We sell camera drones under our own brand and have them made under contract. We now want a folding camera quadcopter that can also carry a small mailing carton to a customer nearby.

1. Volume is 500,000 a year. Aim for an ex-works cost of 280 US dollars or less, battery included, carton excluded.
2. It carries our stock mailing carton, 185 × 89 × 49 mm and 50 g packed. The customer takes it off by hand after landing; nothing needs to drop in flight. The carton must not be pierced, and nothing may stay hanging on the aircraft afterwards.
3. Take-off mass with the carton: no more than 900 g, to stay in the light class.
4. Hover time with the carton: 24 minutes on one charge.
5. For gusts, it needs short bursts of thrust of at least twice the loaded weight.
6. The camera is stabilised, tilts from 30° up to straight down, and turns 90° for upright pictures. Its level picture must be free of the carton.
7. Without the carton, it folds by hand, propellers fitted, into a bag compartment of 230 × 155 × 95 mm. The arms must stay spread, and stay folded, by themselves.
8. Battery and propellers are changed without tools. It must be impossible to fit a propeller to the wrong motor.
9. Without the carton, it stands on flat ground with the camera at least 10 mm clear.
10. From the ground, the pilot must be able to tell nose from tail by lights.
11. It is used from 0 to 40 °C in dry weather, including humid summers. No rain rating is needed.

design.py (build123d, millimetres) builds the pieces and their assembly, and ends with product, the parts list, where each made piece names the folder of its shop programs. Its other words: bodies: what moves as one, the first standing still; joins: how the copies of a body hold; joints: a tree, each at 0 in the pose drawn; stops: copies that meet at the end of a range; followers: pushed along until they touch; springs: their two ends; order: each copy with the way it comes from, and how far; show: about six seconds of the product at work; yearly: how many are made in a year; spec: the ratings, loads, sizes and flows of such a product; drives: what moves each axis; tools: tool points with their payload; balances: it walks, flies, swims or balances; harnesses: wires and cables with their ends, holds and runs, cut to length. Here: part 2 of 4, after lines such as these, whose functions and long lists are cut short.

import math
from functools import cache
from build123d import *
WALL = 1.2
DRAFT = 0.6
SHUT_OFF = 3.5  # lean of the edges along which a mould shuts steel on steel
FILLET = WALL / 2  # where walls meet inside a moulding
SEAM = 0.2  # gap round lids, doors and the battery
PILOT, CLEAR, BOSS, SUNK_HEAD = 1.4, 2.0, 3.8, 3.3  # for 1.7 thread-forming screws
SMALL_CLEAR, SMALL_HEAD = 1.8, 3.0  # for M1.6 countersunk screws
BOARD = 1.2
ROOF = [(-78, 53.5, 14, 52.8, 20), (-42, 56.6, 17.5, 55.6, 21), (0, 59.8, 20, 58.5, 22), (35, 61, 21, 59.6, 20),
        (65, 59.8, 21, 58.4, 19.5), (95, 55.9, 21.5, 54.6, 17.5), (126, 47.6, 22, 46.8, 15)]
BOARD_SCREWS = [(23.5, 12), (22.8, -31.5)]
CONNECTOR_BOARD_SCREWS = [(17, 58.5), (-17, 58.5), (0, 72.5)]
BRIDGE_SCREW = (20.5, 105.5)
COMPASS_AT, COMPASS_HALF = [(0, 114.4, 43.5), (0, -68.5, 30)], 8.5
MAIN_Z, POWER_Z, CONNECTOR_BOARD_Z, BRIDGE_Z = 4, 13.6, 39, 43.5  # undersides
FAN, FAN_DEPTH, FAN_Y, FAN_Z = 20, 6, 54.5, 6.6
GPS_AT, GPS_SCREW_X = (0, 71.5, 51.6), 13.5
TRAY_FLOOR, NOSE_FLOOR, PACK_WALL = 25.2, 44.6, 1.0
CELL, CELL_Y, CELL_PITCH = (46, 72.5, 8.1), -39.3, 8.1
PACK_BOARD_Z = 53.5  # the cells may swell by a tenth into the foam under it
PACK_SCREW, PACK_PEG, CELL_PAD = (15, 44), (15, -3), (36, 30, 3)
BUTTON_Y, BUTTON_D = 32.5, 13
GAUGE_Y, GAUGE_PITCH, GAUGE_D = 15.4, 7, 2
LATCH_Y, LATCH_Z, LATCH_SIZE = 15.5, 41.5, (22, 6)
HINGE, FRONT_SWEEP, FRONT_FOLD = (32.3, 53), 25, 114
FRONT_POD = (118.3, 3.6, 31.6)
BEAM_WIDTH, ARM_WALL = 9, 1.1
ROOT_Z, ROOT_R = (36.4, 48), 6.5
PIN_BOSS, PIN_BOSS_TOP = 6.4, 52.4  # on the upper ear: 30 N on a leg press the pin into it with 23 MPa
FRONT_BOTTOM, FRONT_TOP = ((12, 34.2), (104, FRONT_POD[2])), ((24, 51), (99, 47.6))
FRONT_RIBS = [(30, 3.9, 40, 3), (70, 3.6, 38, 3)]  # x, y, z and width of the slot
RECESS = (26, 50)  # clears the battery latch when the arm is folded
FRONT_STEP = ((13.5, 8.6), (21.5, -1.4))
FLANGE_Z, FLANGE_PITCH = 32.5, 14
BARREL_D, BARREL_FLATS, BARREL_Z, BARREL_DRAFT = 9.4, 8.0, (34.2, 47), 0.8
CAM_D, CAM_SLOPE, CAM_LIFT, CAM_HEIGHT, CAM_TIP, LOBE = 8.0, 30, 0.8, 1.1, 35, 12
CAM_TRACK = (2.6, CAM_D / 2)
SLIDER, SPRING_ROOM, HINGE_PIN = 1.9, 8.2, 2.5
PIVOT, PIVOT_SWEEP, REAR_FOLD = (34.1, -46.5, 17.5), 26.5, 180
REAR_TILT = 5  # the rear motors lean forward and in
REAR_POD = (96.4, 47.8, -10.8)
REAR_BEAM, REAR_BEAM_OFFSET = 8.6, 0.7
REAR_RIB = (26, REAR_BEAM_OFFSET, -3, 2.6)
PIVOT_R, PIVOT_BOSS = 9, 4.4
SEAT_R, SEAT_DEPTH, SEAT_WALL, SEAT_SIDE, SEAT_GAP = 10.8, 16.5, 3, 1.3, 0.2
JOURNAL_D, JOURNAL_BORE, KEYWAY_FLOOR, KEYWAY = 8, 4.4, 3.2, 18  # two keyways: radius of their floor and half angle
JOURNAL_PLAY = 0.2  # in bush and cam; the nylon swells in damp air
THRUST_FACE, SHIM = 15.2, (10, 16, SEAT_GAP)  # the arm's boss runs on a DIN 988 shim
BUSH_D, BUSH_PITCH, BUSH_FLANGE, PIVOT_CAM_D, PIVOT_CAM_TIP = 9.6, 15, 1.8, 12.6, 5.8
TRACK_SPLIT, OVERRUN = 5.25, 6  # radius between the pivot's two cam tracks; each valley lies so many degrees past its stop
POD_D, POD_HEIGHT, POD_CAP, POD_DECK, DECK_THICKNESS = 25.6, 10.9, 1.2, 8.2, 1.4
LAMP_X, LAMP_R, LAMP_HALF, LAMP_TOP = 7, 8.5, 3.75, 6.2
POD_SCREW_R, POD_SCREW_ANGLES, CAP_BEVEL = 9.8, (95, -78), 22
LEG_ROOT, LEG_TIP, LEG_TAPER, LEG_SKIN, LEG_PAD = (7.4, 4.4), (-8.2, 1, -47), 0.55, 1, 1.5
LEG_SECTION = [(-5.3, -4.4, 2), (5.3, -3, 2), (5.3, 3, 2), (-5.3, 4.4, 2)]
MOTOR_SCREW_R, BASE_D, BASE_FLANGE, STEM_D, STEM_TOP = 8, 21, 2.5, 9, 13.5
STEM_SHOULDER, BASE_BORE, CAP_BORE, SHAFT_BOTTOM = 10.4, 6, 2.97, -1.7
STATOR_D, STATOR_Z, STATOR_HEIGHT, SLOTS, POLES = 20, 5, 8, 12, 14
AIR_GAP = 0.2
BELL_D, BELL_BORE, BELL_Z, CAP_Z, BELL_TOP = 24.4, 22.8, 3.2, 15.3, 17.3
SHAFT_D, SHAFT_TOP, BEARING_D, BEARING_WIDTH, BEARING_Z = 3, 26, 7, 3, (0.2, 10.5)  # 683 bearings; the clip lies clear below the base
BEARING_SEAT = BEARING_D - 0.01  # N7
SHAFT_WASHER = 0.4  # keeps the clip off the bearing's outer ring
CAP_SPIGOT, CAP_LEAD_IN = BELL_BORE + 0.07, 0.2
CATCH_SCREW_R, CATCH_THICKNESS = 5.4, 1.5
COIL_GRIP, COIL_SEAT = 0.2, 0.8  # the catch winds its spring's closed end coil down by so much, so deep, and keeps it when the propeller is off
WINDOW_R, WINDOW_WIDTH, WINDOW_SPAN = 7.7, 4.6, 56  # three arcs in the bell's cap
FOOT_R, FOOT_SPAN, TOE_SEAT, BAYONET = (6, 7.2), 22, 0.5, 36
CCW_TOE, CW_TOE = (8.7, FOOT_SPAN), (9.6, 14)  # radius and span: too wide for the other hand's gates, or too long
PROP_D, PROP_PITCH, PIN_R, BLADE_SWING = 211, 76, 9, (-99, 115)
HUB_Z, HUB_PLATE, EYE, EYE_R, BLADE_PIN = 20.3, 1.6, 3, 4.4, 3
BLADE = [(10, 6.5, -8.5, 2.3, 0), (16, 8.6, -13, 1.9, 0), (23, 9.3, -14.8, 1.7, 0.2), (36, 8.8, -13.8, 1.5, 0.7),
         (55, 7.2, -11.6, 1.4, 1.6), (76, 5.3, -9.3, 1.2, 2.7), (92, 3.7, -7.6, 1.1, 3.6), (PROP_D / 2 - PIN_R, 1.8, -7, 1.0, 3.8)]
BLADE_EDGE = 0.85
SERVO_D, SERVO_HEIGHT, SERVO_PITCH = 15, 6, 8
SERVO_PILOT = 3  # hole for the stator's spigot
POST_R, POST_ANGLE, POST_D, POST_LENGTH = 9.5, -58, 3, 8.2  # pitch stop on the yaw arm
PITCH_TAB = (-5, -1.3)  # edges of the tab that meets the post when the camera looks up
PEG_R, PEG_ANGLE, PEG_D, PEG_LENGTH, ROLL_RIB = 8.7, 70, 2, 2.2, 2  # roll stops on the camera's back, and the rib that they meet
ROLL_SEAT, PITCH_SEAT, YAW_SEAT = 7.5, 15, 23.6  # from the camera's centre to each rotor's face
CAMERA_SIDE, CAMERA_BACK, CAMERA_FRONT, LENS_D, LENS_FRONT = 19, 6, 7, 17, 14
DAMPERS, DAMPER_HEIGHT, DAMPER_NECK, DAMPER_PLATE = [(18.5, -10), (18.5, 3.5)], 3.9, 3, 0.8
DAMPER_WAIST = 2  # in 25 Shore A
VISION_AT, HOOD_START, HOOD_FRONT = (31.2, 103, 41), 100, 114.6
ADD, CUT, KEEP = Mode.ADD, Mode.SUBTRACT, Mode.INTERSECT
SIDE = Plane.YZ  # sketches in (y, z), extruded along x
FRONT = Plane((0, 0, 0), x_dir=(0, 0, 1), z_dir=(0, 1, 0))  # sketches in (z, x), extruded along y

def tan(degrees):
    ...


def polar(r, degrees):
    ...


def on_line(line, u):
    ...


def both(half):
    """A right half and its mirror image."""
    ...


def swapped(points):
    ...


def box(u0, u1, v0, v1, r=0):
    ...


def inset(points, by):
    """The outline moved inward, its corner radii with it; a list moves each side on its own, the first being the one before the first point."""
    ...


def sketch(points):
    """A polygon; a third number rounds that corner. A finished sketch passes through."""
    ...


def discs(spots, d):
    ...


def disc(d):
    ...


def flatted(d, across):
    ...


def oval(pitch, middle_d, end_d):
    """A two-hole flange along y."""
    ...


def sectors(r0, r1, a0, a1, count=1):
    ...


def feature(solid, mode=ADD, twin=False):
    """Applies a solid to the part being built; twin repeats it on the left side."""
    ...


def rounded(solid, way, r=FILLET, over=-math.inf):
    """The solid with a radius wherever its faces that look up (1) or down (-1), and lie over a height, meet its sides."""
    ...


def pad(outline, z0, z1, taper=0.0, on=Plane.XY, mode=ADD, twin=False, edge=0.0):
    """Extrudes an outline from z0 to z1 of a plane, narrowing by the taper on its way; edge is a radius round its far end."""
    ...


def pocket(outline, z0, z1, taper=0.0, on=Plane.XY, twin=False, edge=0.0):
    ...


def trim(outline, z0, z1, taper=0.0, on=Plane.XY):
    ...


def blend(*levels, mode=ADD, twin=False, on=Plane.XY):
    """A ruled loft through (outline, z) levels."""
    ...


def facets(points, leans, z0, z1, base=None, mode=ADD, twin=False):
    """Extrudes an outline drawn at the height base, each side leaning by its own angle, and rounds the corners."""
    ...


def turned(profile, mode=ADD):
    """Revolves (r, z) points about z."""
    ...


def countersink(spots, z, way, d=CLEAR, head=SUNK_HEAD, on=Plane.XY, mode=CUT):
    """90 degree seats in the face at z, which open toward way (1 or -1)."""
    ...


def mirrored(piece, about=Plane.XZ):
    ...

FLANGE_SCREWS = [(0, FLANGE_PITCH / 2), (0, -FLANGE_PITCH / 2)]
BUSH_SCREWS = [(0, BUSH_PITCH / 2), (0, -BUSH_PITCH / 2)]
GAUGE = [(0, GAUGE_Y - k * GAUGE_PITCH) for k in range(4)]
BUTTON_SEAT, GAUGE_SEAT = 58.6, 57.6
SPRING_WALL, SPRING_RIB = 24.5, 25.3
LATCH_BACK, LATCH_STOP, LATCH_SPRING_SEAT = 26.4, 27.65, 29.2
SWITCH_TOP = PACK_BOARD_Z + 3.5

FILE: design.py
@cache
def make_power_button():
    r = BUTTON_D / 2
    with BuildPart() as button:
        turned([(0, SWITCH_TOP), (1, SWITCH_TOP), (1.15, 59.7), (r - 1.1, 59.7), (r - 1, BUTTON_SEAT - 1), (r + 1, BUTTON_SEAT - 1),
                (r + 1, BUTTON_SEAT), (r, BUTTON_SEAT), (r, 60.9, 0.4), (0, 60.9)])
    return button.part


@cache
def make_light_guide():
    with BuildPart() as guide:
        pad(box(-2, 2, GAUGE[-1][1] - 2, GAUGE_Y + 2, 1), GAUGE_SEAT, GAUGE_SEAT - 1.6, 1)
        for spot in GAUGE:
            pad(discs([spot], GAUGE_D - SEAM), GAUGE_SEAT, on_line([row[:2] for row in ROOF[2:4]], spot[1]))
    return guide.part


# ---- Arms. A pod's z = 0 is its underside, and the beam lies toward -x.
POD_SCREWS = [polar(POD_SCREW_R, a) for a in POD_SCREW_ANGLES]
MOTOR_SCREWS = [polar(MOTOR_SCREW_R, 120 * k) for k in range(3)]
FRONT_POD_PLANE = Plane(FRONT_POD)
REAR_BEAM_PLANE = Plane((0, 0, 0), x_dir=(*polar(1, PIVOT_SWEEP), 0), z_dir=(0, 0, 1))
REAR_POD_PLANE = Plane(REAR_POD, x_dir=REAR_BEAM_PLANE.x_dir, z_dir=(0, 0, 1))
LEAD_SLOT = box(-11.4, -5.2, -2.6, 2.6, 1)


def pod_outline(by=0.0, lamp=False):
    with BuildSketch() as drawn:
        Circle(POD_D / 2 - by)
        if lamp:
            turn = math.degrees(math.acos((POD_D / 2 - LAMP_R) / LAMP_X))
            (x0, y0), (x1, y1) = polar(POD_D / 2 - by, turn), polar(LAMP_R - by, turn)
            with BuildLine():
                ThreePointArc((x0, y0), (by - POD_D / 2, 0), (x0, -y0))
                Line((x0, -y0), (LAMP_X + x1, -y1))
                ThreePointArc((LAMP_X + x1, -y1), (LAMP_X + LAMP_R - by, 0), (LAMP_X + x1, y1))
                Line((LAMP_X + x1, y1), (x0, y0))
            make_face(mode=Mode.REPLACE)
    return drawn.sketch


def neck(half, off=0.0):
    """The flare from the beam into its pod."""
    return [(-21, off - half + 0.3), (-14.5, off - half - 0.5, 8), (-8, -9.2), (-8, 9.2), (-14.5, off + half + 0.5, 8), (-21, off + half - 0.3)]


def hollow_pod(on, lamp=False):
    """Motor cup above the deck, wire room below it, and the holes."""
    under = POD_DECK - DECK_THICKNESS
    pocket(disc(POD_D - 2.6), POD_HEIGHT + 8, POD_DECK, 1, on=on, edge=FILLET)
    with BuildPart() as room:
        pad(pod_outline(ARM_WALL, lamp), -2, under, 1, edge=FILLET)
        pocket(discs(POD_SCREWS, BOSS + 0.4), under, POD_CAP, 1)
    feature(on.location * room.part, CUT)
    pocket(discs(POD_SCREWS, PILOT), 0, under - 0.6, on=on)
    pocket(discs(MOTOR_SCREWS, 2.2), under - 1, POD_DECK + 1, on=on)
    pocket(disc(BEARING_D), under - 1, POD_DECK + 1, on=on)
    pocket(LEAD_SLOT, under - 1, POD_DECK + 1, on=on)


def front_beam(by=0.0, start=6.0):
    y = FRONT_POD[1]
    return box(start, FRONT_POD[0] - 8, y - BEAM_WIDTH / 2 + by, y + BEAM_WIDTH / 2 - by)


def under_front_beam(up):
    """All below the beam's underside raised by up, in (z, x)."""
    (x0, z0), (x1, z1) = FRONT_BOTTOM
    return [(z0 + up, -30), (z0 + up, x0), (z1 + up, x1), (z1 + up, 160), (0, 160), (0, -30)]


def inboard_of_step(by=0.0):
    line = swapped(FRONT_STEP)
    return [(-20, -10), (on_line(line, -10) + by, -10), (on_line(line, 14) + by, 14), (-20, 14)]


WIRE_WAY = [(27, 1.1), (27, 6), (15.5, 5.4), (6.4, -1), (4, -5.5), (4, -10), (13.2, -10), (13.2, -1.4), (17.5, 0.3)]
STEP_CORE = [(27, 1.3), (27, 5.8), (18.4, 5.3, 0.5), (21.6, 1.3, 0.5)]
WIRE_WAY_TOP, ROOT_CORE = ROOT_Z[0] + 7.3, [(6.1, 0.6, 0.5), (13, 5.4, 0.5), (11.6, 6.8, 0.5), (3.2, 6.2, 0.5)]


@cache
def front_arm_skin():
    rear, front = FRONT_POD[1] - BEAM_WIDTH / 2, FRONT_POD[1] + BEAM_WIDTH / 2
    end, seam = FRONT_TOP[1][0], FRONT_POD[2] + POD_HEIGHT
    with BuildPart() as skin:
        sections = []
        for x in (8, FRONT_POD[0] - 8):
            top = on_line(FRONT_TOP, x)
            sections.append(([(rear, 30), (front, 30), (front - 0.2, top - 2.2), (front - 1.5, top), (rear + 0.9, top), (rear + 0.22, top - 0.9)], x))
        blend(*sections, on=SIDE)
        pocket([(on_line(FRONT_TOP, end) + 2, end - 2), (seam - 0.2, end + 5.3), (seam - 0.2, 130), (60, 130)], -10, 20, on=FRONT)
        blend((inboard_of_step(), ROOT_Z[1]), (inboard_of_step(5), ROOT_Z[1] + 5), mode=CUT)
        pad(neck(BEAM_WIDTH / 2), 0, POD_HEIGHT - 0.6, 3, on=FRONT_POD_PLANE)
        with BuildPart():
            pad(pod_outline(0, True), 0, POD_HEIGHT, 1, on=FRONT_POD_PLANE)
            blend((disc(POD_D + 16), 0), (disc(POD_D + 0.2), POD_HEIGHT), on=FRONT_POD_PLANE, mode=KEEP)
        pocket(under_front_beam(0), -30, 30, on=FRONT)
        blend((inboard_of_step(1), 30), (inboard_of_step(), ROOT_Z[0]), mode=CUT)
        pad(disc(2 * ROOT_R), *ROOT_Z, 1)
        pad([(1.8, -6), (19, rear + 0.1), (19, front - 1), (12, front), (5.5, front), (-1.4, 6.1)], *ROOT_Z, DRAFT)
    return skin.part


def wire_rib(x, y, z, gap, top, on=Plane.XY):
    """Leaves a rib across a beam's channel, slotted from below to grip the leads."""
    with BuildPart() as rib:
        pad(box(x - 0.7, x + 0.7, y - 5, y + 5), top, z - 2.4, DRAFT)
        pocket(box(y - gap / 2, y + gap / 2, z - 6, z + gap / 2, gap / 2 - 0.1), x - 1, x + 1, on=SIDE)
    feature(on.location * rib.part, CUT)


@cache
def front_channel():
    end, roof_z = FRONT_TOP[1][0], FRONT_POD[2] + POD_DECK - DECK_THICKNESS
    with BuildPart() as room:
        pad(front_beam(ARM_WALL, 25), 30, 52, DRAFT)
        pocket([(RECESS[0] - 4, -2), (RECESS[1] + 5, -2), (RECESS[1] + 0.5, 0.95), (RECESS[0] - 4, 0.95)], 52, 29, DRAFT)
        trim([(20, 20), (on_line(FRONT_TOP, 20) - 1.7, 20), (on_line(FRONT_TOP, end) - 1.7, end - 1), (roof_z, end + 6.5), (roof_z, 120), (20, 120)],
             -10, 20, on=FRONT)
        for rib in FRONT_RIBS:
            wire_rib(*rib, 52)
        ceiling = [face for face in room.faces() if face.normal_at().Z > 0.6 and face.area > 20]
        rims = [edge for face in ceiling for edge in face.edges()]
        fillet([edge for edge in rims if rims.count(edge) == 1], FILLET)
    return room.part


def wire_way():
    """Takes the leads from the channel out through the root's rear wall."""
    with BuildPart() as room:
        facets(WIRE_WAY, [*[-DRAFT] * 5, *[-SHUT_OFF] * 3, -DRAFT], 30, WIRE_WAY_TOP)
    return rounded(room.part, 1)


def lamp_notch(by=0.0):
    return box(12, 18, by - LAMP_HALF, LAMP_HALF - by)


@cache
def make_right_front_arm():
    with BuildPart() as arm:
        add(front_arm_skin())
        pocket(under_front_beam(POD_CAP), -30, 30, on=FRONT)
        add(front_channel(), mode=CUT)
        pocket([(37, RECESS[0]), (37, RECESS[1]), (LATCH_Z + 3.4, RECESS[1] - 2), (LATCH_Z + 3.4, RECESS[0] + 1)], -1, -0.15, 20, on=FRONT)
        add(wire_way(), mode=CUT)
        pocket(STEP_CORE, WIRE_WAY_TOP - 1, ROOT_Z[1] + 0.6, DRAFT)
        pocket([(7.4, -2.8, 0.5), (16.2, 0.4, 0.5), (11, 6.4, 0.5), (6, 6.4, 0.5)], ROOT_Z[1], ROOT_Z[0] + 8.4, 2)
        hollow_pod(FRONT_POD_PLANE, lamp=True)
        pocket(lamp_notch(), 0, LAMP_TOP, SHUT_OFF, on=FRONT_POD_PLANE)
        pocket(Rot(0, 0, KEY_TURN) * flatted(BARREL_D + 0.1, BARREL_FLATS + 0.1), ROOT_Z[0], BARREL_Z[1], BARREL_DRAFT)
        pocket(ROOT_CORE, ROOT_Z[0], ROOT_Z[1] - 4.8, 1)
        pocket(disc(4.6), 30, 52)
    return arm.part


@cache
def make_right_front_arm_cover():
    with BuildPart() as cover:
        add(front_arm_skin())
        trim(under_front_beam(POD_CAP), -30, 30, on=FRONT)
        with BuildPart():  # tongue that locates it for welding
            pad(front_beam(ARM_WALL + 0.15, RECESS[1] + 1.5), FRONT_POD[2], 40)
            trim(under_front_beam(POD_CAP + 0.4), -30, 30, on=FRONT)
            pocket(under_front_beam(0.5), -30, 30, on=FRONT)
        for x, y, z, gap in FRONT_RIBS:  # a post closes each rib's slot and clamps the leads
            pad(box(x - 0.55, x + 0.55, y - gap / 2 + SEAM, y + gap / 2 - SEAM), on_line(FRONT_BOTTOM, x) + 0.6, z - gap / 2, DRAFT)
        pocket(disc(POD_D + 0.1), -1, 8, on=FRONT_POD_PLANE)
        pocket(box(0, 20, -15, 15), -1, 8, on=FRONT_POD_PLANE)
        pocket(box(0, FRONT_STEP[0][0] + 2.4, -15, 15), 30, 40)
    return cover.part


def leg_level(z, by=0.0):
    """The leg's section at z: it leans in and back, and tapers a little."""
    share = z / LEG_TIP[2]
    x, y = (root + (tip - root) * share for root, tip in zip(LEG_ROOT, LEG_TIP))
    return Pos(x, y) * Rot(0, 0, -FRONT_SWEEP) * sketch(inset(LEG_SECTION, by + LEG_TAPER * share)), z


def pod_screw_holes():
    pocket(discs(POD_SCREWS, CLEAR), -1, 3)
    countersink(POD_SCREWS, 0, -1)


@cache
def leg_moulding():
    with BuildPart() as leg:
        pad(pod_outline(0, True), POD_CAP, 0, CAP_BEVEL)
        blend(leg_level(LEG_TIP[2]), leg_level(0.2))
        blend(leg_level(LEG_TIP[2] + 1.5, LEG_SKIN), leg_level(POD_CAP + 1, LEG_SKIN), mode=CUT)
    return leg.part


def make_right_leg():
    with BuildPart() as leg:
        add(leg_moulding())
        pod_screw_holes()
    return leg.part


@cache
def make_leg_pad():
    with BuildPart() as sole:
        pad(inset(LEG_SECTION, LEG_TAPER), 0, LEG_PAD)
    return sole.part


@cache
def make_arm_lens():
    with BuildPart() as lens:
        pad(lamp_notch(0.03), 0, LAMP_TOP, SHUT_OFF)
        trim(discs([(LAMP_X, 0)], 2 * LAMP_R + 0.8), POD_CAP, LAMP_TOP, 1)
        pocket(discs([(LAMP_X, 0)], 2 * (LAMP_R - ARM_WALL)), LAMP_TOP, 0, 1)
        pad(box(LAMP_X + LAMP_R - 2 * ARM_WALL, LAMP_X + LAMP_R, -0.9, 0.9), POD_CAP, POD_CAP + 1.2, 1)  # gate tab
    return lens.part


def rear_top(x):
    return on_line(((0, PIVOT_R), (REAR_POD[0] - 18, REAR_POD[2] + 15)), x)


REAR_BOTTOM = ((0, -PIVOT_R), (REAR_POD[0] - 16, REAR_POD[2]))
COVER_START = -3.4


def under_rear_beam(up):
    (x0, z0), (x1, z1) = REAR_BOTTOM
    return [(on_line(REAR_BOTTOM, COVER_START) + up, COVER_START), (z1 + up, x1), (z1 + up, 140), (-40, 140), (-40, COVER_START)]


def rear_beam(by=0.0):
    half = REAR_BEAM / 2 - by
    return box(-14, math.hypot(*REAR_POD[:2]) - 8, REAR_BEAM_OFFSET - half, REAR_BEAM_OFFSET + half)


def rear_side(by=0.0):
    """The beam seen along the pivot axis, in (z, x); its root is flat for the ledge that stops it."""
    x1, z1 = REAR_BOTTOM[1]
    flat, r, low = SEAT_R + 1.5, PIVOT_R - by, 9 * by
    return [(-r - low, -r, r - 0.3), (r, -r, r - 0.3), (r, 0.4, 5 * by), (r - flat * tan(REAR_TILT) + 0.1, flat, 50 * by),
            (rear_top(110) - by, 110), (z1 - low, 110), (z1 - low, x1)]


REAR_POD_SIDE = Plane(REAR_POD_PLANE.location * FRONT.location)


@cache
def rear_arm_skin():
    with BuildPart() as skin:
        pad(rear_beam(), REAR_POD[2], 12, DRAFT, on=REAR_BEAM_PLANE)
        trim(box(-20, 130, 0.2, 80), REAR_POD[2], 12, DRAFT)
        trim(rear_side(), 0, 70, on=FRONT)
        pocket([(POD_HEIGHT + 6, -21), (POD_HEIGHT - 0.2, -15), (POD_HEIGHT - 0.2, 0), (POD_HEIGHT + 6, 0)], -10, 10, on=REAR_POD_SIDE)
        pad(disc(THRUST_FACE), 0, 0.6, on=FRONT)
        pad(neck(REAR_BEAM / 2, REAR_BEAM_OFFSET), 0, POD_HEIGHT - 0.6, 3, on=REAR_POD_PLANE)
        pad(pod_outline(), 0, POD_HEIGHT, 1, on=REAR_POD_PLANE)
    return skin.part


CLIP_AT = PIVOT_CAM_TIP + CAM_HEIGHT + SLIDER + SPRING_ROOM  # DIN 6799 7
JOURNAL_LENGTH, BORE_END = CLIP_AT + 2.6, 2


def keyed(d, play=0.0):
    """The journal's section, its two keyways along x."""
    half = KEYWAY - math.degrees(play / JOURNAL_D)
    with BuildSketch() as drawn:
        Circle(d / 2 + play)
        add(sectors(KEYWAY_FLOOR + play, d, -half, half, 2), mode=CUT)
    return drawn.sketch


@cache
def rear_channel():
    under = POD_DECK - DECK_THICKNESS
    with BuildPart() as room:
        pad(rear_beam(ARM_WALL), REAR_POD[2] - 2, 12, DRAFT, on=REAR_BEAM_PLANE)
        trim(rear_side(WALL), -5, 70, on=FRONT)
        trim(box(-2.4, 130, 1.3, 80), REAR_POD[2] - 2, 12, DRAFT)
        pocket([(under + 12, -24.5), (under, -12.5), (under, 0), (under + 12, 0)], -10, 10, on=REAR_POD_SIDE)
        add(rounded(room.part, 1), mode=Mode.REPLACE)
        wire_rib(*REAR_RIB, 10, REAR_BEAM_PLANE)
    return room.part


@cache
def make_right_rear_arm():
    with BuildPart() as arm:
        add(rear_arm_skin())
        pocket(under_rear_beam(POD_CAP), -5, 70, on=FRONT)
        add(rear_channel(), mode=CUT)
        hollow_pod(REAR_POD_PLANE)
        # hollow journal: the motor leads pass through it, the sliding cam rides in its keyways
        pad(disc(JOURNAL_D), 0, 0.4 - PIVOT_CAM_TIP, on=FRONT)
        for d, y0, y1 in ((JOURNAL_D, 0, -CLIP_AT), (7, 0, -JOURNAL_LENGTH), (JOURNAL_D, -CLIP_AT - 0.95, -JOURNAL_LENGTH)):
            pad(Rot(0, 0, REAR_TILT) * keyed(d), y0, y1, on=FRONT)
        chamfer(arm.faces().sort_by(Axis.Y)[0].edges(), 0.3)
        pocket(disc(JOURNAL_BORE + 0.3), -JOURNAL_LENGTH, BORE_END, DRAFT, on=FRONT)
    return arm.part


@cache
def make_right_rear_arm_cover():
    with BuildPart() as cover:
        add(rear_arm_skin())
        trim(under_rear_beam(POD_CAP), -5, 70, on=FRONT)
        with BuildPart():  # tongue that locates it for welding
            pad(rear_beam(ARM_WALL + 0.15), REAR_POD[2], 0, on=REAR_BEAM_PLANE)
            trim(under_rear_beam(POD_CAP + 0.4), 3.4, 70, on=FRONT)
            pocket(under_rear_beam(0.5), -5, 70, on=FRONT)
        pocket(disc(POD_D + 0.1), -1, 8, on=REAR_POD_PLANE)
        pocket([(5, 0), (13, 0), (13, 2.2)], -PIVOT_R - 2, 0)  # this corner passes the flank as the arm folds
    return cover.part


FIN_HOLLOW = ((box(-7.5, 7.5, 3.3, 4.3, 0.4), -3.5), (box(-9, 9, 2.7, 4.5, 0.6), POD_CAP))


@cache
def make_right_pod_cap():
    with BuildPart() as cap:
        pad(pod_outline(), POD_CAP, 0, CAP_BEVEL)
        pod_screw_holes()
        blend((box(-8.5, 8.5, 2.6, 5, 1), -6.5), (box(-10.5, 10.5, 1.6, 5.6, 1.5), 0.2))
        blend(*FIN_HOLLOW, mode=CUT)
    return cap.part


def make_left_front_arm():
    return mirrored(make_right_front_arm())


def make_left_front_arm_cover():
    return mirrored(make_right_front_arm_cover())


def make_left_leg():
    return mirrored(make_right_leg())


def make_left_rear_arm():
    return mirrored(make_right_rear_arm())


def make_left_rear_arm_cover():
    return mirrored(make_right_rear_arm_cover())


def make_left_pod_cap():
    return mirrored(make_right_pod_cap())


# ---- Spring hinges. Cams, keys and journals are packed with PTFE grease.
def cam_valleys(track, middles, half_angle, level, floor, rim, radius=None):
    """Cuts valleys into a face cam between two radii. Their flanks are helical, half_angle to each side at the height level, and slope by CAM_SLOPE at radius."""
    per_mm = math.degrees(math.copysign(1, rim - floor) / tan(CAM_SLOPE) / (radius or sum(track) / 2))
    for middle in middles:
        levels = [(z, half_angle + (z - level) * per_mm) for z in (floor, (floor + rim) / 2, rim)]
        with BuildPart() as valley:
            loft([Pos(0, 0, z) * sectors(*track, middle - half, middle + half).face() for z, half in levels])
        feature(valley.part, CUT)


HINGE_TRACK = (CAM_TRACK[0] - 0.3, CAM_TRACK[1] + 0.3)
VALLEY = 90 - FRONT_FOLD / 2 + LOBE  # at both stops the lobes still stand on a flank
KEY_TURN = FRONT_FOLD / 2 - FRONT_SWEEP  # the barrel's long axis in the arm


@cache
def make_hinge_base():
    with BuildPart() as base:
        pad(oval(FLANGE_PITCH, BARREL_D + 0.2, 4.4), FLANGE_Z - 1, FLANGE_Z)
        pad(disc(BARREL_D), FLANGE_Z, BARREL_Z[0] - 0.1)
        pad(disc(CAM_D), FLANGE_Z, CAM_TIP + CAM_LIFT)
        cam_valleys(HINGE_TRACK, (90, 270), VALLEY, CAM_TIP, CAM_TIP + CAM_LIFT - CAM_HEIGHT, CAM_TIP + CAM_LIFT + 0.05)
        pocket(disc(2 * CAM_TRACK[0]), CAM_TIP - 0.5, CAM_TIP + 2)
        pocket(disc(2.05), FLANGE_Z - 2, CAM_TIP)
        pocket(discs(FLANGE_SCREWS, CLEAR), FLANGE_Z - 2, CAM_TIP)
        countersink(FLANGE_SCREWS, FLANGE_Z - 1, -1)
    return base.part


@cache
def make_hinge_cam():
    with BuildPart() as cam:
        pad(flatted(CAM_D, BARREL_FLATS - 1.3), 0, CAM_HEIGHT + SLIDER)
        cam_valleys(HINGE_TRACK, (90, 270), 90 - LOBE, 0, CAM_HEIGHT, -0.05)
        pocket(disc(2 * CAM_TRACK[0]), 0, CAM_HEIGHT)
        pocket(disc(HINGE_PIN + 0.2), 0, CAM_HEIGHT + SLIDER)
    return cam.part


BARREL_ROOF = CAM_TIP + CAM_HEIGHT + SLIDER + SPRING_ROOM


@cache
def make_hinge_barrel():
    with BuildPart() as barrel:
        pad(flatted(BARREL_D, BARREL_FLATS), ROOT_Z[0], BARREL_Z[1], BARREL_DRAFT)
        chamfer(barrel.faces().sort_by(Axis.Z)[-1].edges(), 0.3)
        pad(disc(BARREL_D), BARREL_Z[0], ROOT_Z[0])
        pocket(flatted(CAM_D + 0.2, BARREL_FLATS - 1.2), BARREL_Z[0], BARREL_ROOF)
        pocket(disc(CAM_D + 0.2), BARREL_Z[0], CAM_TIP + CAM_LIFT + 0.1)
        pocket(disc(HINGE_PIN + 0.1), *BARREL_Z)
    return barrel.part


def hinge_pin_profile(tail):
    r, top = HINGE_PIN / 2, BARREL_Z[1]
    return [*tail, (1, CAM_TIP - 0.5), (r, CAM_TIP - 0.5), (r, top), (2.1, top), (2.1, top + 0.8), (r, top + 0.8), (r, PIN_BOSS_TOP - 0.3), (r - 0.3, PIN_BOSS_TOP), (0, PIN_BOSS_TOP)]


@cache
def make_hinge_pin():
    with BuildPart() as pin:
        turned(hinge_pin_profile([(0, FLANGE_Z - 1.5), (1.5, FLANGE_Z - 1.5), (1.5, FLANGE_Z - 1), (1, FLANGE_Z - 1)]))
    return pin.part


@cache
def pivot_bush_moulding():
    """z points into the airframe, from the face that the arm's boss runs on.
    Each of the cam's two lobes has a track of its own, so both stand on a flank at either end of the half turn."""
    floor, rim = PIVOT_CAM_TIP + CAM_LIFT - CAM_HEIGHT, PIVOT_CAM_TIP + CAM_LIFT
    wall = SEAT_GAP + SEAT_WALL
    with BuildPart() as bush:
        pad(oval(BUSH_PITCH, PIVOT_CAM_D + 0.4, 3.6), wall - 0.5, wall + BUSH_FLANGE)
        pocket(disc(2 * SEAT_R), 0, -2, on=Plane(Pos(0, 0, wall) * Rot(DRAFT, 0, 0)))  # the flange lies on a drafted wall
        pad(disc(BUSH_D), 0.05, wall + 1)
        chamfer(bush.faces().sort_by(Axis.Z)[0].edges(), 0.1)
        pad(disc(PIVOT_CAM_D), wall + 1, rim)
        for track, past in (((3.5, TRACK_SPLIT), OVERRUN), ((TRACK_SPLIT - 0.05, 7), -OVERRUN)):
            cam_valleys(track, (past, 180 - past), LOBE + OVERRUN, PIVOT_CAM_TIP, floor, rim + 0.05, TRACK_SPLIT)
        pocket(disc(JOURNAL_D + JOURNAL_PLAY), 0, 8)
    return bush.part


def make_pivot_bush():
    with BuildPart() as bush:
        add(pivot_bush_moulding())
        pocket(discs(BUSH_SCREWS, 1.6), 0, 8)
    return bush.part


@cache
def make_pivot_cam():
    with BuildPart() as cam:
        pad(disc(PIVOT_CAM_D), 0, CAM_HEIGHT + SLIDER)
        cam_valleys((3, 7), (90, 270), 90 - LOBE, 0, CAM_HEIGHT, -0.05, TRACK_SPLIT)
        pocket(sectors(TRACK_SPLIT - 0.2, 8, -45, 45), -1, CAM_HEIGHT)
        pocket(sectors(2, TRACK_SPLIT + 0.15, 135, 225), -1, CAM_HEIGHT)
        pocket(Rot(0, 0, 90) * keyed(JOURNAL_D, JOURNAL_PLAY / 2), -1, 5)
    return cam.part


# Wire, outside, active coils, free length, fitted length. A front hinge's 73 N press the arm on its stop with 0.14 N m, against 0.11 of rotor torque and drag,
# and it folds under 0.21 to 0.3 N m. A rear pivot's 50 N give 0.15 N m, against the 0.04 of its arm's weight, and hold the boss flat up to 0.38 N m,
# against 0.25 of full thrust
HINGE_SPRING, PIVOT_SPRING = (1.2, 6.4, 3.5, 9.9, SPRING_ROOM), (1.2, 10.8, 2.5, 13.4, SPRING_ROOM)
CATCH_SPRING, LATCH_SPRING = (0.5, 5, 3.5, 9, 6), (0.4, 3.2, 4, 5.2, LATCH_SPRING_SEAT - SPRING_RIB)


def make_spring(sizes):
    wire, outside, _, _, fitted = sizes
    with BuildPart() as spring:
        turned(box(outside / 2 - wire, outside / 2, 0, fitted))
    return spring.part


# ---- Motor
BASE_SLOT = box(-14, -5.6, -2.6, 2.6, 2)


@cache
def make_motor_base():
    seat, r = BEARING_SEAT / 2, STEM_D / 2
    with BuildPart() as base:
        turned([(seat + 0.2, 0), (BASE_D / 2, 0), (BASE_D / 2, BASE_FLANGE), (STEM_SHOULDER / 2, BASE_FLANGE), (STEM_SHOULDER / 2, STATOR_Z),
                (r, STATOR_Z), (r, STEM_TOP - 0.3), (r - 0.3, STEM_TOP), (seat + 0.2, STEM_TOP), (seat, STEM_TOP - 0.2), (seat, BEARING_Z[1]),
                (BASE_BORE / 2, BEARING_Z[1]), (BASE_BORE / 2, BEARING_Z[0] + BEARING_WIDTH), (seat, BEARING_Z[0] + BEARING_WIDTH), (seat, 0.2)])
        pocket(discs(MOTOR_SCREWS, 2), 0, BASE_FLANGE)
        pocket(BASE_SLOT, 0, BASE_FLANGE)
    return base.part


@cache
def make_stator():
    with BuildPart() as stator:
        with BuildSketch(Plane.XY.offset(STATOR_Z)):
            Circle(STEM_D / 2 + 1.3)
            with PolarLocations(7.4, SLOTS):
                Rectangle(4.2, 1.4)
            add(sectors(STATOR_D / 2 - 0.7, STATOR_D / 2, -11, 11, SLOTS))
            Circle(STEM_D / 2 + 0.02, mode=CUT)
        extrude(amount=STATOR_HEIGHT)
        with BuildPart(mode=Mode.PRIVATE) as coil:
            pad(box(-1.55, 1.55, STATOR_Z - 1.2, STATOR_Z + STATOR_HEIGHT + 1.2, 1.4), 6.2, 9, on=SIDE)
        with PolarLocations(0, SLOTS):
            add(coil.part)
    return stator.part


@cache
def make_magnet_ring():
    """Fourteen arc magnets, bonded to their spacer ring."""
    inner = STATOR_D / 2 + AIR_GAP
    with BuildPart() as ring:
        pad(sectors(inner, BELL_BORE / 2 - 0.02, -10.5, 10.5, POLES), STATOR_Z, STATOR_Z + STATOR_HEIGHT)
        turned(box(inner + 0.3, BELL_BORE / 2 - 0.02, STATOR_Z + STATOR_HEIGHT, CAP_Z))
    return ring.part


@cache
def make_rotor_ring():
    with BuildPart() as ring:
        bore, r, top = BELL_BORE / 2, BELL_D / 2, CAP_Z + 1
        turned([(bore, BELL_Z), (r, BELL_Z), (r, top), (bore + 0.15, top), (bore, top - 0.25)])
    return ring.part


CATCH_SCREWS = [polar(CATCH_SCREW_R, 60 + 120 * k) for k in range(3)]
CAP_PROFILE = [(2.1, STEM_TOP), (2.1, STEM_TOP + 0.5), (3.5, STEM_TOP + 0.5), (3.5, CAP_Z), (CAP_SPIGOT / 2, CAP_Z),
               (CAP_SPIGOT / 2, CAP_Z + 1), (BELL_D / 2, CAP_Z + 1), (BELL_D / 2, BELL_TOP - 0.5), (BELL_D / 2 - 0.5, BELL_TOP)]


@cache
def make_rotor_cap():
    with BuildPart() as cap:
        turned([(CAP_BORE / 2, STEM_TOP + CAP_LEAD_IN / tan(59)), (CAP_BORE / 2 + CAP_LEAD_IN, STEM_TOP), *CAP_PROFILE, (CAP_BORE / 2, BELL_TOP)])
        with BuildSketch(Plane.XY.offset(CAP_Z)):
            for k in range(3):
                ends = [polar(WINDOW_R, 120 * k + a) for a in (-WINDOW_SPAN / 2, 0, WINDOW_SPAN / 2)]
                SlotArc(Edge.make_three_point_arc(*ends), WINDOW_WIDTH)
        extrude(amount=3, mode=CUT)
        pocket(discs(CATCH_SCREWS, 1.6), CAP_Z, BELL_TOP)
    return cap.part

GROOVE_D, GROOVE_Z = 2.3, (BEARING_Z[0] - SHAFT_WASHER - 0.65, BEARING_Z[0] - SHAFT_WASHER + 0.2)  # for a DIN 6799 2.3 clip


@cache
def make_motor_shaft():
    r = SHAFT_D / 2
    with BuildPart() as shaft:
        turned([(0, SHAFT_BOTTOM), (r - 0.3, SHAFT_BOTTOM), (r, SHAFT_BOTTOM + 0.3), (r, GROOVE_Z[0]), (GROOVE_D / 2, GROOVE_Z[0]),
                (GROOVE_D / 2, GROOVE_Z[1]), (r, GROOVE_Z[1]), (r, SHAFT_TOP - 0.3), (r - 0.3, SHAFT_TOP), (0, SHAFT_TOP)])
    return shaft.part


# ---- Propeller; the anticlockwise one is drawn, and drag turns its hub into the lock
LOCK = -BAYONET / 2
EYE_Z = HUB_Z + HUB_PLATE + 0.1
BAR_Z = EYE_Z + EYE + 0.1


@cache
def bayonet_catch(toe_r, toe_span):
    foot, half, top = FOOT_SPAN / 2 + 1.5, toe_span / 2 + 1.5, BELL_TOP + CATCH_THICKNESS
    grip, mouth = (CATCH_SPRING[1] - COIL_GRIP) / 2, (CATCH_SPRING[1] + 0.6) / 2
    with BuildPart() as catch:
        pad(disc(BELL_D - 1.6), BELL_TOP, top, 15)
        turned([(0, BELL_TOP), (grip, BELL_TOP), (grip, BELL_TOP + COIL_SEAT), (mouth, top), (0, top)], mode=CUT)
        pocket(sectors(FOOT_R[0] - 0.2, FOOT_R[1] + 0.2, LOCK - foot, -LOCK + foot, 3), BELL_TOP, top)
        pocket(sectors(FOOT_R[1], toe_r + 0.2, -LOCK - half, -LOCK + half, 3), BELL_TOP, top)
        # the toes' seats are square at both ends: the hub turns only when it is pushed down
        pocket(sectors(FOOT_R[1], toe_r + 0.2, LOCK - half, LOCK + half, 3), BELL_TOP, BELL_TOP + TOE_SEAT)
        pocket(discs(CATCH_SCREWS, SMALL_CLEAR), BELL_TOP, top)
        countersink(CATCH_SCREWS, top, 1, SMALL_CLEAR, SMALL_HEAD)
    return catch.part


PINS, RIVET_SEAT = [(PIN_R, 0), (-PIN_R, 0)], HUB_Z + 0.5


def toe_notches(toe_r):
    return sectors(FOOT_R[1] - 0.2, toe_r + 0.3, 89 - FOOT_SPAN / 2, 91 + FOOT_SPAN / 2, 3)


@cache
def bayonet_hub(toe_r, toe_span):
    toe_top, span = BELL_TOP + TOE_SEAT, (90 - FOOT_SPAN / 2, 90 + FOOT_SPAN / 2)
    with BuildPart() as hub:
        with BuildSketch(Plane.XY.offset(HUB_Z)):
            Circle(FOOT_R[1])
            SlotCenterToCenter(2 * PIN_R, 6.4)
        extrude(amount=HUB_PLATE)
        pocket(toe_notches(toe_r), HUB_Z, BAR_Z)
        pad(disc(8.4), HUB_Z, BAR_Z, 1)
        pad(sectors(*FOOT_R, *span, 3), HUB_Z, toe_top - 1.1)
        pad(sectors(FOOT_R[0], toe_r, 90 - toe_span / 2, 90 + toe_span / 2, 3), toe_top, toe_top - 1.1)
        pocket(disc(CATCH_SPRING[1] + 0.6), HUB_Z, BELL_TOP + CATCH_SPRING[4], 1)
        pocket(disc(SHAFT_D + 0.1), HUB_Z, BAR_Z)
        pocket(discs(PINS, 2.1), HUB_Z, BAR_Z)
        pocket(discs(PINS, 3.4), HUB_Z, RIVET_SEAT)
    return hub.part


@cache
def make_hub_bar():
    with BuildPart() as bar:
        pad(Rot(0, 0, 90) * oval(2 * PIN_R, 10.4, 8), BAR_Z, BAR_Z + HUB_PLATE, 15)
        pocket(discs([*PINS, (0, 0)], BLADE_PIN + 0.1), BAR_Z, BAR_Z + HUB_PLATE)
    return bar.part


def blade_pin_profile(tail):
    r, top = BLADE_PIN / 2, BAR_Z + HUB_PLATE
    return [*tail, (1, HUB_Z + HUB_PLATE), (r, HUB_Z + HUB_PLATE), (r, top), (2.4, top), (2.4, top + 0.4), (2, top + 0.8), (0, top + 0.8)]


@cache
def make_blade_pin():
    with BuildPart() as pin:
        turned(blade_pin_profile([(0, HUB_Z), (1.5, HUB_Z), (1.5, RIVET_SEAT), (1, RIVET_SEAT)]))
    return pin.part


def blade_rows():
    """x, then (y, z) of the leading edge, the camber line's middle and the trailing edge, then thickness there and at the edges."""
    rows = [(x, (y, 0), (0, 0), (-y, 0), EYE - 0.2, EYE - 0.5) for x, y in ((2.4, 3.2), (5.5, 4))]
    for x, lead, trail, thickness, rise in BLADE:
        slope = min(PROP_PITCH / (2 * math.pi * (x + PIN_R)), x / 45)
        middle = (lead + trail) / 2
        rows.append((x, (lead, rise + lead * slope), (middle, rise + middle * slope + 0.035 * (lead - trail)), (trail, rise + trail * slope), thickness, BLADE_EDGE))
    return rows


@cache
def make_ccw_blade():
    """About its pin, z = 0 in the middle of the eye."""
    with BuildPart() as blade:
        for x, lead, middle, trail, thickness, edge in blade_rows():
            with BuildSketch(SIDE.offset(x)):
                with BuildLine():
                    for s in (0.5, -0.5):
                        Spline((lead[0], lead[1] + s * edge), (middle[0], middle[1] + s * thickness), (trail[0], trail[1] + s * edge))
                    for (y, z), bulge in ((lead, 0.3), (trail, -0.3)):
                        ThreePointArc((y, z - edge / 2), (y + bulge, z), (y, z + edge / 2))
                make_face()
        loft()
        pad(disc(2 * EYE_R), -EYE / 2, EYE / 2)
        pocket(disc(BLADE_PIN + 0.2), -EYE, EYE)
    return blade.part


def make_cw_blade():
    return mirrored(make_ccw_blade())


def make_ccw_catch():
    return bayonet_catch(*CCW_TOE)


def make_cw_catch():
    return mirrored(bayonet_catch(*CW_TOE))


def make_propeller_hub():
    return bayonet_hub(*CCW_TOE)


def make_cw_propeller_hub():
    return bayonet_hub(*CW_TOE)


# ---- Gimbal
SERVO_SCREWS = [(SERVO_PITCH / 2, 0), (-SERVO_PITCH / 2, 0)]
ELBOW_PLATE, ELBOW_LEG, ELBOW_WIDTH, GIMBAL_CAP = 1.8, 2.6, 13, (11.6, 0.5)
# from the plate motor's axis to the seat of the motor before it, from the plate motor's seat to that earlier motor's axis, height of the pad there
YAW_ELBOW = (YAW_SEAT, PITCH_SEAT + SERVO_HEIGHT, 1.2)
PITCH_ELBOW = (PITCH_SEAT, ROLL_SEAT + SERVO_HEIGHT, 0.1)


@cache
def elbow_casting(reach, drop, rise):
    """An L: one motor's stator bolts under its plate, the rotor of the one before to the outside of its leg."""
    half, outer = ELBOW_WIDTH / 2, reach - rise
    with BuildPart() as arm:
        pad(box(outer - ELBOW_LEG, outer, -half, half), 0, -drop - half, 1.2)
        with BuildSketch(SIDE):
            add(sketch(box(-half, half, -drop, 0)))
            add(discs([(0, -drop)], 2 * (half - drop * tan(1.2)) - 0.1))
        extrude(amount=reach, mode=KEEP)
        pad([(-half, -half, half - 0.1), (outer, -half), (outer, half), (-half, half, half - 0.1)], 0, ELBOW_PLATE, 15)
        pad([(0.1, outer - 4), (0.1, outer - 2), (-1.9, outer - 2)], -half + 0.3, half - 0.3, on=FRONT)
        pad(discs([(0, -drop)], 11.4), outer - 1, reach, 3, on=SIDE)
    return arm.part


def yaw_arm_casting():
    """A post beside the pitch motor stops the pitch arm both ways, before the wires draw tight."""
    x, y = polar(POST_R, POST_ANGLE)
    ear = POST_D / 2 + 0.3
    with BuildPart() as arm:
        add(elbow_casting(*YAW_ELBOW))
        pad([(x - ear, y - ear, ear - 0.1), (x + ear, y - ear, ear - 0.1), (x + ear, 0), (x - ear, 0)], 0, ELBOW_PLATE, 15)
        pad(discs([(x, y)], POST_D), 0, -POST_LENGTH, 1.2)
    return arm.part


def pitch_arm_casting():
    """The leg's edge and a tab on its end meet the yaw arm's post; the rib in the corner stops the camera's roll."""
    reach, drop, rise = PITCH_ELBOW
    outer = reach - rise
    with BuildPart() as arm:
        add(elbow_casting(*PITCH_ELBOW))
        pad(box(outer - ELBOW_LEG, outer, *PITCH_TAB), 0, -drop - POST_R - 1, 1.2)
        pad(box(SERVO_D / 2 + 0.5, outer - 1, -ROLL_RIB / 2, ROLL_RIB / 2), 0, 0.5 - SERVO_HEIGHT, 1.2)
    return arm.part


def elbow(casting, reach, drop, rise):
    with BuildPart() as arm:
        add(casting)
        pocket(discs(SERVO_SCREWS, SMALL_CLEAR), 0, ELBOW_PLATE)
        pocket(disc(SERVO_PILOT), 0, ELBOW_PLATE)
        countersink(SERVO_SCREWS, ELBOW_PLATE, 1, SMALL_CLEAR, SMALL_HEAD)
        pocket(discs([(x, -drop) for x, _ in SERVO_SCREWS], SMALL_CLEAR), reach - rise - 3, reach, on=SIDE)
    return arm.part


def elbow_inside(reach, drop, rise):
    return reach - rise - ELBOW_LEG + drop * tan(1.2)


@cache
def make_yaw_arm():
    return elbow(yaw_arm_casting(), *YAW_ELBOW)


@cache
def make_pitch_arm():
    return elbow(pitch_arm_casting(), *PITCH_ELBOW)


def make_gimbal_cap():
    """A disc over the screws of the pitch motor."""
    with BuildPart() as cap:
        pad(disc(GIMBAL_CAP[0]), 0, GIMBAL_CAP[1])
    return cap.part


CAMERA_SCREWS, CAMERA_THREAD = [(6.6, 6.6), (-6.6, -6.6)], 3.2
CABLE_NOTCH = box(-CAMERA_SIDE, -7, -1.6, 1.6)
CAMERA_OUTLINE = box(-CAMERA_SIDE / 2, CAMERA_SIDE / 2, -CAMERA_SIDE / 2, CAMERA_SIDE / 2, 4.5)


@cache
def camera_housing_casting():
    """z is the lens axis."""
    with BuildPart() as housing:
        pad(CAMERA_OUTLINE, -CAMERA_BACK, CAMERA_FRONT, 2)
        turned([(0, CAMERA_FRONT), (LENS_D / 2 + 0.3, CAMERA_FRONT), (LENS_D / 2 + 0.2, LENS_FRONT - 3.5), (LENS_D / 2 - 0.1, LENS_FRONT - 3.2),
                (LENS_D / 2 - 0.2, LENS_FRONT, 0.5), (0, LENS_FRONT)])
        with BuildPart(mode=CUT):
            pad(inset(CAMERA_OUTLINE, 1.05), -CAMERA_BACK, CAMERA_FRONT - 1.1, 2)
            pocket(discs(CAMERA_SCREWS, 4.4), CAMERA_FRONT, -CAMERA_BACK, 2)
        pocket(disc(LENS_D - 3), CAMERA_FRONT - 1.1, LENS_FRONT - 1.2, 2.5)
        pocket(disc(12), LENS_FRONT, CAMERA_FRONT, 3)
        pocket(CABLE_NOTCH, -CAMERA_BACK, 3 - CAMERA_BACK, 3)
    return housing.part


def make_camera_housing():
    with BuildPart() as housing:
        add(camera_housing_casting())
        pocket(discs(CAMERA_SCREWS, 1.6), -CAMERA_BACK, CAMERA_THREAD - CAMERA_BACK)
        pocket(discs(CAMERA_SCREWS, 1.25), -CAMERA_BACK, CAMERA_THREAD + 0.8 - CAMERA_BACK)
    return housing.part


def camera_back_casting():
    with BuildPart() as plate:
        pad(CAMERA_OUTLINE, -CAMERA_BACK, -ROLL_SEAT, 3)
        pad(discs([polar(s * PEG_R, PEG_ANGLE) for s in (1, -1)], PEG_D), -ROLL_SEAT, -ROLL_SEAT - PEG_LENGTH, 3)
    return plate.part


def make_camera_back():
    with BuildPart() as plate:
        add(camera_back_casting())
        pocket(discs([*CAMERA_SCREWS, *SERVO_SCREWS], SMALL_CLEAR), -ROLL_SEAT, -CAMERA_BACK)
        countersink(CAMERA_SCREWS, -ROLL_SEAT, -1, SMALL_CLEAR, SMALL_HEAD)
        countersink(SERVO_SCREWS, -CAMERA_BACK, 1, SMALL_CLEAR, SMALL_HEAD)
    return plate.part


def make_camera_module():
    with BuildPart() as module:
        pad(inset(CAMERA_OUTLINE, 1.5), 3, 4)  # the sensor's square plate sets the horizon in the housing
        pocket(discs(CAMERA_SCREWS, 4.6), 3, 4)
        pad(disc(13), -5, 4)
        turned([(0, 4), (6.6, 4), (6.6, LENS_FRONT - 1.2), (5.7, LENS_FRONT - 1.2), (5.7, LENS_FRONT - 0.5), (3.5, LENS_FRONT - 0.5), (3, LENS_FRONT - 1), (0, LENS_FRONT - 0.6)])
    return module.part


def make_servo_stator():
    spigot = SERVO_PILOT / 2 - 0.03
    with BuildPart() as stator:
        turned([(0, -0.7), (spigot - 0.3, -0.7), (spigot, -0.4), (spigot, 0), (SERVO_D / 2 - 0.5, 0),
                (SERVO_D / 2, 0.5), (SERVO_D / 2, 2.8), (2.4, 2.8), (2.4, 3), (2, 3), (2, 5.2), (0, 5.2)])
        pocket(discs(SERVO_SCREWS, 1.6), 0, 2.8)
    return stator.part


def make_servo_rotor():
    with BuildPart() as rotor:
        turned([(2.03, 3), (SERVO_D / 2, 3), (SERVO_D / 2, SERVO_HEIGHT - 0.5), (SERVO_D / 2 - 0.5, SERVO_HEIGHT), (0, SERVO_HEIGHT), (0, 5.3), (2.03, 5.3)])
        pocket(discs(SERVO_SCREWS, 1.6), 3, SERVO_HEIGHT)
    return rotor.part


DAMPER_PLATE_OUTLINE = box(-22, 22, -14.5, 7, 3.5)
DAMPER_PLATE_WINDOW = box(-14.8, 14.8, -12.7, -7.7, 1)


@cache
def make_damper_plate():
    with BuildPart() as plate:
        pad(DAMPER_PLATE_OUTLINE, 0, DAMPER_PLATE)
        pocket(discs(both(DAMPERS), DAMPER_NECK), 0, DAMPER_PLATE)
        pocket(discs(SERVO_SCREWS, SMALL_CLEAR), 0, DAMPER_PLATE)
        pocket(disc(SERVO_PILOT), 0, DAMPER_PLATE)
        pocket(DAMPER_PLATE_WINDOW, 0, DAMPER_PLATE)
    return plate.part


@cache
def make_damper():
    """Buttons into the deck below and the damper plate above. On four such waists the gimbal bounces at 40 Hz, well under the rotors' 90."""
    r, top = DAMPER_NECK / 2, DAMPER_HEIGHT + DAMPER_PLATE
    with BuildPart() as damper:
        turned([(0, -WALL - 0.9), (1.4, -WALL - 0.9), (2.1, -WALL - 0.3), (2.1, -WALL), (r, -WALL), (r, 0), (2.6, 0), (2.6, 0.6), (DAMPER_WAIST / 2, 0.6, 0.4),
                (DAMPER_WAIST / 2, DAMPER_HEIGHT - 0.6, 0.4), (2.6, DAMPER_HEIGHT - 0.6), (2.6, DAMPER_HEIGHT),
                (r, DAMPER_HEIGHT), (r, top), (2.1, top), (2.1, top + 0.3), (1.4, top + 0.9), (0, top + 0.9)])
    return damper.part


BRIDGE_HEIGHT = 2.6


@cache
def camera_bridge_casting():
    x, y, z = VISION_AT
    top = BRIDGE_Z + BRIDGE_HEIGHT
    with BuildPart() as bridge:
        pad(both([(22, 103.2), (28.4, y - 2.2), (x + 1.8, y - 2.2), (x + 1.8, y), (27.5, y), (22.5, 108.2), (18, 108.2), (15, 106.8)]), BRIDGE_Z, top, 3)
        pad(box(28.4, x + 1.8, y - 2.2, y), BRIDGE_Z, z - 3, 1, twin=True)
        pocket(box(BRIDGE_SCREW[0] - 2, BRIDGE_SCREW[0] + 2, y - 3, y + 7), top, BRIDGE_Z + WALL, 3, twin=True)
        for x0, x1 in ((0.6, 7.6), (8.8, 16)):
            pocket(box(x0, x1, 104.4, 105.6), top, BRIDGE_Z + WALL, 3, twin=True)
    return bridge.part


def make_camera_bridge():
    with BuildPart() as bridge:
        add(camera_bridge_casting())
        pocket(discs(both([BRIDGE_SCREW]), CLEAR), BRIDGE_Z, BRIDGE_Z + BRIDGE_HEIGHT)
    return bridge.part


def make_vision_camera():
    with BuildPart() as camera:
        pad(box(-3.2, 3.2, -3.2, 3.2, 0.8), 0, 5)
        turned([(0, 5), (2.7, 5), (2.7, 10.2), (1.8, 10.2), (1.4, 9.8), (0, 10.1)])
    return camera.part


def make_down_camera():
    with BuildPart() as camera:
        pad(box(-3.5, 3.5, -3.5, 3.5, 0.5), 0, 3)
        turned([(0, 3), (3, 3), (3, 6), (1.8, 6), (1.4, 5.6), (0, 5.9)])
    return camera.part


def make_sonar():
    with BuildPart() as sonar:
        turned([(0, 0), (4.95, 0), (4.95, 6.4), (4.2, 6.4), (4.2, 5.9), (0, 5.9)])
    return sonar.part


def make_fan_frame():
    with BuildPart() as frame:
        pad(box(-FAN / 2, FAN / 2, -FAN / 2, FAN / 2, 1.5), 0, FAN_DEPTH)
        pocket(disc(FAN - 1.2), 1, FAN_DEPTH)
        pocket(sectors(4, FAN / 2 - 0.6, 5, 85, 4), 0, 1)
        pad(disc(3), 1, 4.6)
    return frame.part


def make_fan_rotor():
    with BuildPart() as rotor:
        for k in range(7):
            blend((Rot(0, 0, k * 360 / 7) * sketch(box(3, 9, -0.35, 0.35)), 1.6), (Rot(0, 0, k * 360 / 7 + 30) * sketch(box(3, 9, -0.35, 0.35)), 5.4))
        turned([(1.53, 1.3), (4, 1.3), (4, 5.7), (0, 5.7), (0, 4.6), (1.53, 4.6)])
    return rotor.part


def block(width, length, height, r=0.0):
    with BuildPart() as body:
        pad(box(-width / 2, width / 2, -length / 2, length / 2, r), 0, height)
    return body.part


# ---- Circuit boards: outline, thickness
FC_Y, FC_GAP, FC_ROWS, IMU_DAMPERS = -20, 1.8, 29, both([(14, 11), (14, -11)])
IMU_GAP, IMU_WAIST, IMU_WEIGHT, IMU_LEAD_Y = 3.2, 1.1, (30, 17, 2), (15, 12)  # its lead's pads on the flight controller and on the IMU board
ROW_PINS, ROW_PITCH = 24, 1.27
TAB_BOARD_Y, CELL_TAB_X, POLE_X, TAP_X = 35, 10.4, (-2, 12.5), (5, -15)
CELL_TAB, TAB_SLOT = (10, 0.3), (11.2, 1)
TAB_PLAY = (TAB_SLOT[1] - CELL_TAB[1]) / 2  # each tab lies on the lower edge of its slot
TAB_SLOTS = [(s * CELL_TAB_X * (-1) ** k, (k + 0.5) * CELL_PITCH + TAB_PLAY) for k in range(3) for s in (-1, 1)]  # minus, plus; the middle cell lies upside down
POWER_BOARD = (both([(13, -46, 1), (19.5, -39.5, 1), (19.5, -34.4, 1), (25.5, -34.4, 1), (25.5, -28, 1), (22.5, -26, 1), (22.5, 6.5, 1), (26.2, 8.5, 1),
                     (26.2, 15.5, 1), (21.6, 18, 1), (21.6, 40, 1), (17, 44, 1)]), BOARD, both(BOARD_SCREWS))
MAIN_BOARD = (both([(13, -64.5, 1), (14.5, -58, 1), (22.5, -53, 1), (23, -50, 0.5), (19.5, -49, 1), (19.5, -44, 1), (24.4, -43, 0.5), (25.8, -35, 1), (25.8, -7, 1),
                    (22, -5.5, 1), (22, -0.5, 1), (26, 1, 1), (26, 35, 1), (21.5, 36.5, 1), (21, 42, 1), (16.5, 47, 1), (16.5, 52.5, 1)]), BOARD, both(BOARD_SCREWS))
FLIGHT_CONTROLLER = (box(-17.5, 17.5, -16.5, 16.5, 1), 0.8, IMU_DAMPERS)
IMU_BOARD = (box(-17, 17, -13.5, 13.5, 2), 0.8, IMU_DAMPERS)
CONNECTOR_BOARD = (both([(10, 43.8, 2), (17, 48, 2), (20.3, 57, 2), (19.5, 68, 3), (4, 75.3, 2)]), 1.6, CONNECTOR_BOARD_SCREWS)
PACK_BOARD = (both([(18.5, -9, 1), (18.5, 52, 1), (16.5, 56.6, 1)]), 1.0, both([PACK_SCREW, PACK_PEG]))
TAB_BOARD = (box(-18, 18, 0.5, PACK_BOARD_Z - TRAY_FLOOR - PACK_WALL, 0.5), 1.0, [])
GPS_BOARD = (box(-16.5, 16.5, -9.5, 9.5, 1), 0.8, both([(GPS_SCREW_X, 0)]))
COMPASS_BOARD = (box(-COMPASS_HALF, COMPASS_HALF, -3.7, 3.7, 1), 0.8, [(0, 0)])
GIMBAL_BOARD, BOARD_SPACER = (box(-16.2, 16.2, -13.5, 9.5, 1), 0.8, SERVO_SCREWS), 1.5
LIGHT_BOARD = (box(-7, 7, -2.4, 2.4, 0.8), 0.8, [])
ANTENNA = (box(-51, 0, -1.9, 1.9, 0.5), 0.8, [])
PHASE_PITCH, FRONT_PADS, REAR_PADS = 4.4, (12.6, 27), (11.8, 5.6)  # middle one of a right motor's three pads on the power board
LEAD_X, LEAD_Y, BUS_X = 2.6, (41.2, 46.4), (-6.4, -8.2)  # battery leads at the power board and at the connector board; its data wires
LEAD_HOLE, FLEX_X, AERIAL_SOCKET = 2.2, 8.8, (11.5, -46.5)
# nets of the plugs, from pin 1 on
PACK_PINS = ["GND"] * 4 + ["SMBC", "SMBD"] + ["VBAT"] * 4
LINK_PINS = ["VSYS", "VSYS", "GND", "GND", "FC_TX", "FC_RX", "SCL", "SDA", "GPS_TX", "GPS_RX", "TAIL_SCL", "TAIL_SDA"]  # each compass has its own bus
IMU_PINS = ["+3V3", "GND", "SCK", "MISO", "MOSI", "CS1", "CS2"]
CARRIER_PINS = (["+5V", "GND", "PWM2", "PWM4", "SMBC", "SMBD", "LAMPS", "PWM3", "PWM1", "GND"], ["GND", *LINK_PINS[4:], "GND"])
GIMBAL_FLEX = ["+5V", "+5V", "+5V", "GND", "GND", "GND", "GIMBAL_TX", "GIMBAL_RX", "GND", "GPS_TX", "GPS_RX", "GND", "RIGHT_P", "RIGHT_N", "GND", "GND"]
VIDEO_FLEX = ["GND", "LEFT_P", "LEFT_N", "GND", "VIDEO_P", "VIDEO_N", "GND", "CLOCK_P", "CLOCK_N", "GND", "SCL", "SDA", "GND", "GND", "+5V", "+5V"]
GPS_PINS, COMPASS_PINS = ["+3V3", "GND", "GPS_TX", "GPS_RX", "SCL", "SDA"], ["+3V3", "GND", "SCL", "SDA"]
CAMERA_PINS = ["+3V3", "GND", "VIDEO_P", "VIDEO_N", "CLOCK_P", "CLOCK_N", "CAM_SCL", "CAM_SDA"]  # gyro and image sensor share the gimbal controller's bus
SERVO_NAMES = ("YAW", "PITCH", "ROLL")
SERVO_PINS = [*(f"{axis}_{lead}" for axis in SERVO_NAMES for lead in ("U", "V", "W", "ANGLE")), "+3V3", "GND"]


def carrier_row(side, nets):
    """Places and nets of a pin row; every other pin is spare."""
    spare = [None] * (ROW_PINS // 2 - len(nets))
    return [((k - (ROW_PINS - 1) / 2) * ROW_PITCH, side * FC_ROWS / 2) for k in range(ROW_PINS)], [*spare, *(n for net in nets for n in (net, None)), *spare]


def imu_pads(y):
    return [((k - (len(IMU_PINS) - 1) / 2) * ROW_PITCH, y) for k in range(len(IMU_PINS))]


def bare_board(outline, thickness, holes, lead_y=None):
    with BuildPart() as board:
        pad(outline, 0, thickness)
        if holes:
            pocket(discs(holes, CLEAR), 0, thickness)
        if lead_y:
            pocket(discs(both([(LEAD_X, lead_y)]), LEAD_HOLE), 0, thickness)
    return board.part


def make_power_board():
    return bare_board(*POWER_BOARD)


def make_main_board():
    return bare_board(*MAIN_BOARD)


def make_flight_controller():
    return bare_board(*FLIGHT_CONTROLLER)


def make_imu_board():
    return bare_board(*IMU_BOARD)


def make_imu_weight():
    return block(*IMU_WEIGHT, 2)


@cache
def make_imu_damper():
    """Buttons into the flight controller and the IMU board. On four of them the weighted board bounces at 55 Hz, and feels a tenth of the blades' 177."""
    r, board = CLEAR / 2, IMU_BOARD[1]
    end = [(0, -board - 0.8), (0.8, -board - 0.8), (1.5, -board - 0.3), (1.5, -board), (r, -board), (r, 0), (1.7, 0), (1.7, 0.4), (IMU_WAIST / 2, 0.4, 0.3)]
    with BuildPart() as damper:
        turned([*end, *((p[0], IMU_GAP - p[1], *p[2:]) for p in reversed(end))])
    return damper.part


def make_connector_board():
    return bare_board(*CONNECTOR_BOARD, LEAD_Y[1])


def make_pack_board():
    return bare_board(*PACK_BOARD)


def make_tab_board():
    with BuildPart() as board:
        add(bare_board(*TAB_BOARD))
        with BuildSketch():
            with Locations(*TAB_SLOTS):
                SlotOverall(*TAB_SLOT)
        extrude(amount=TAB_BOARD[1], mode=CUT)
    return board.part


def make_gps_board():
    return bare_board(*GPS_BOARD)
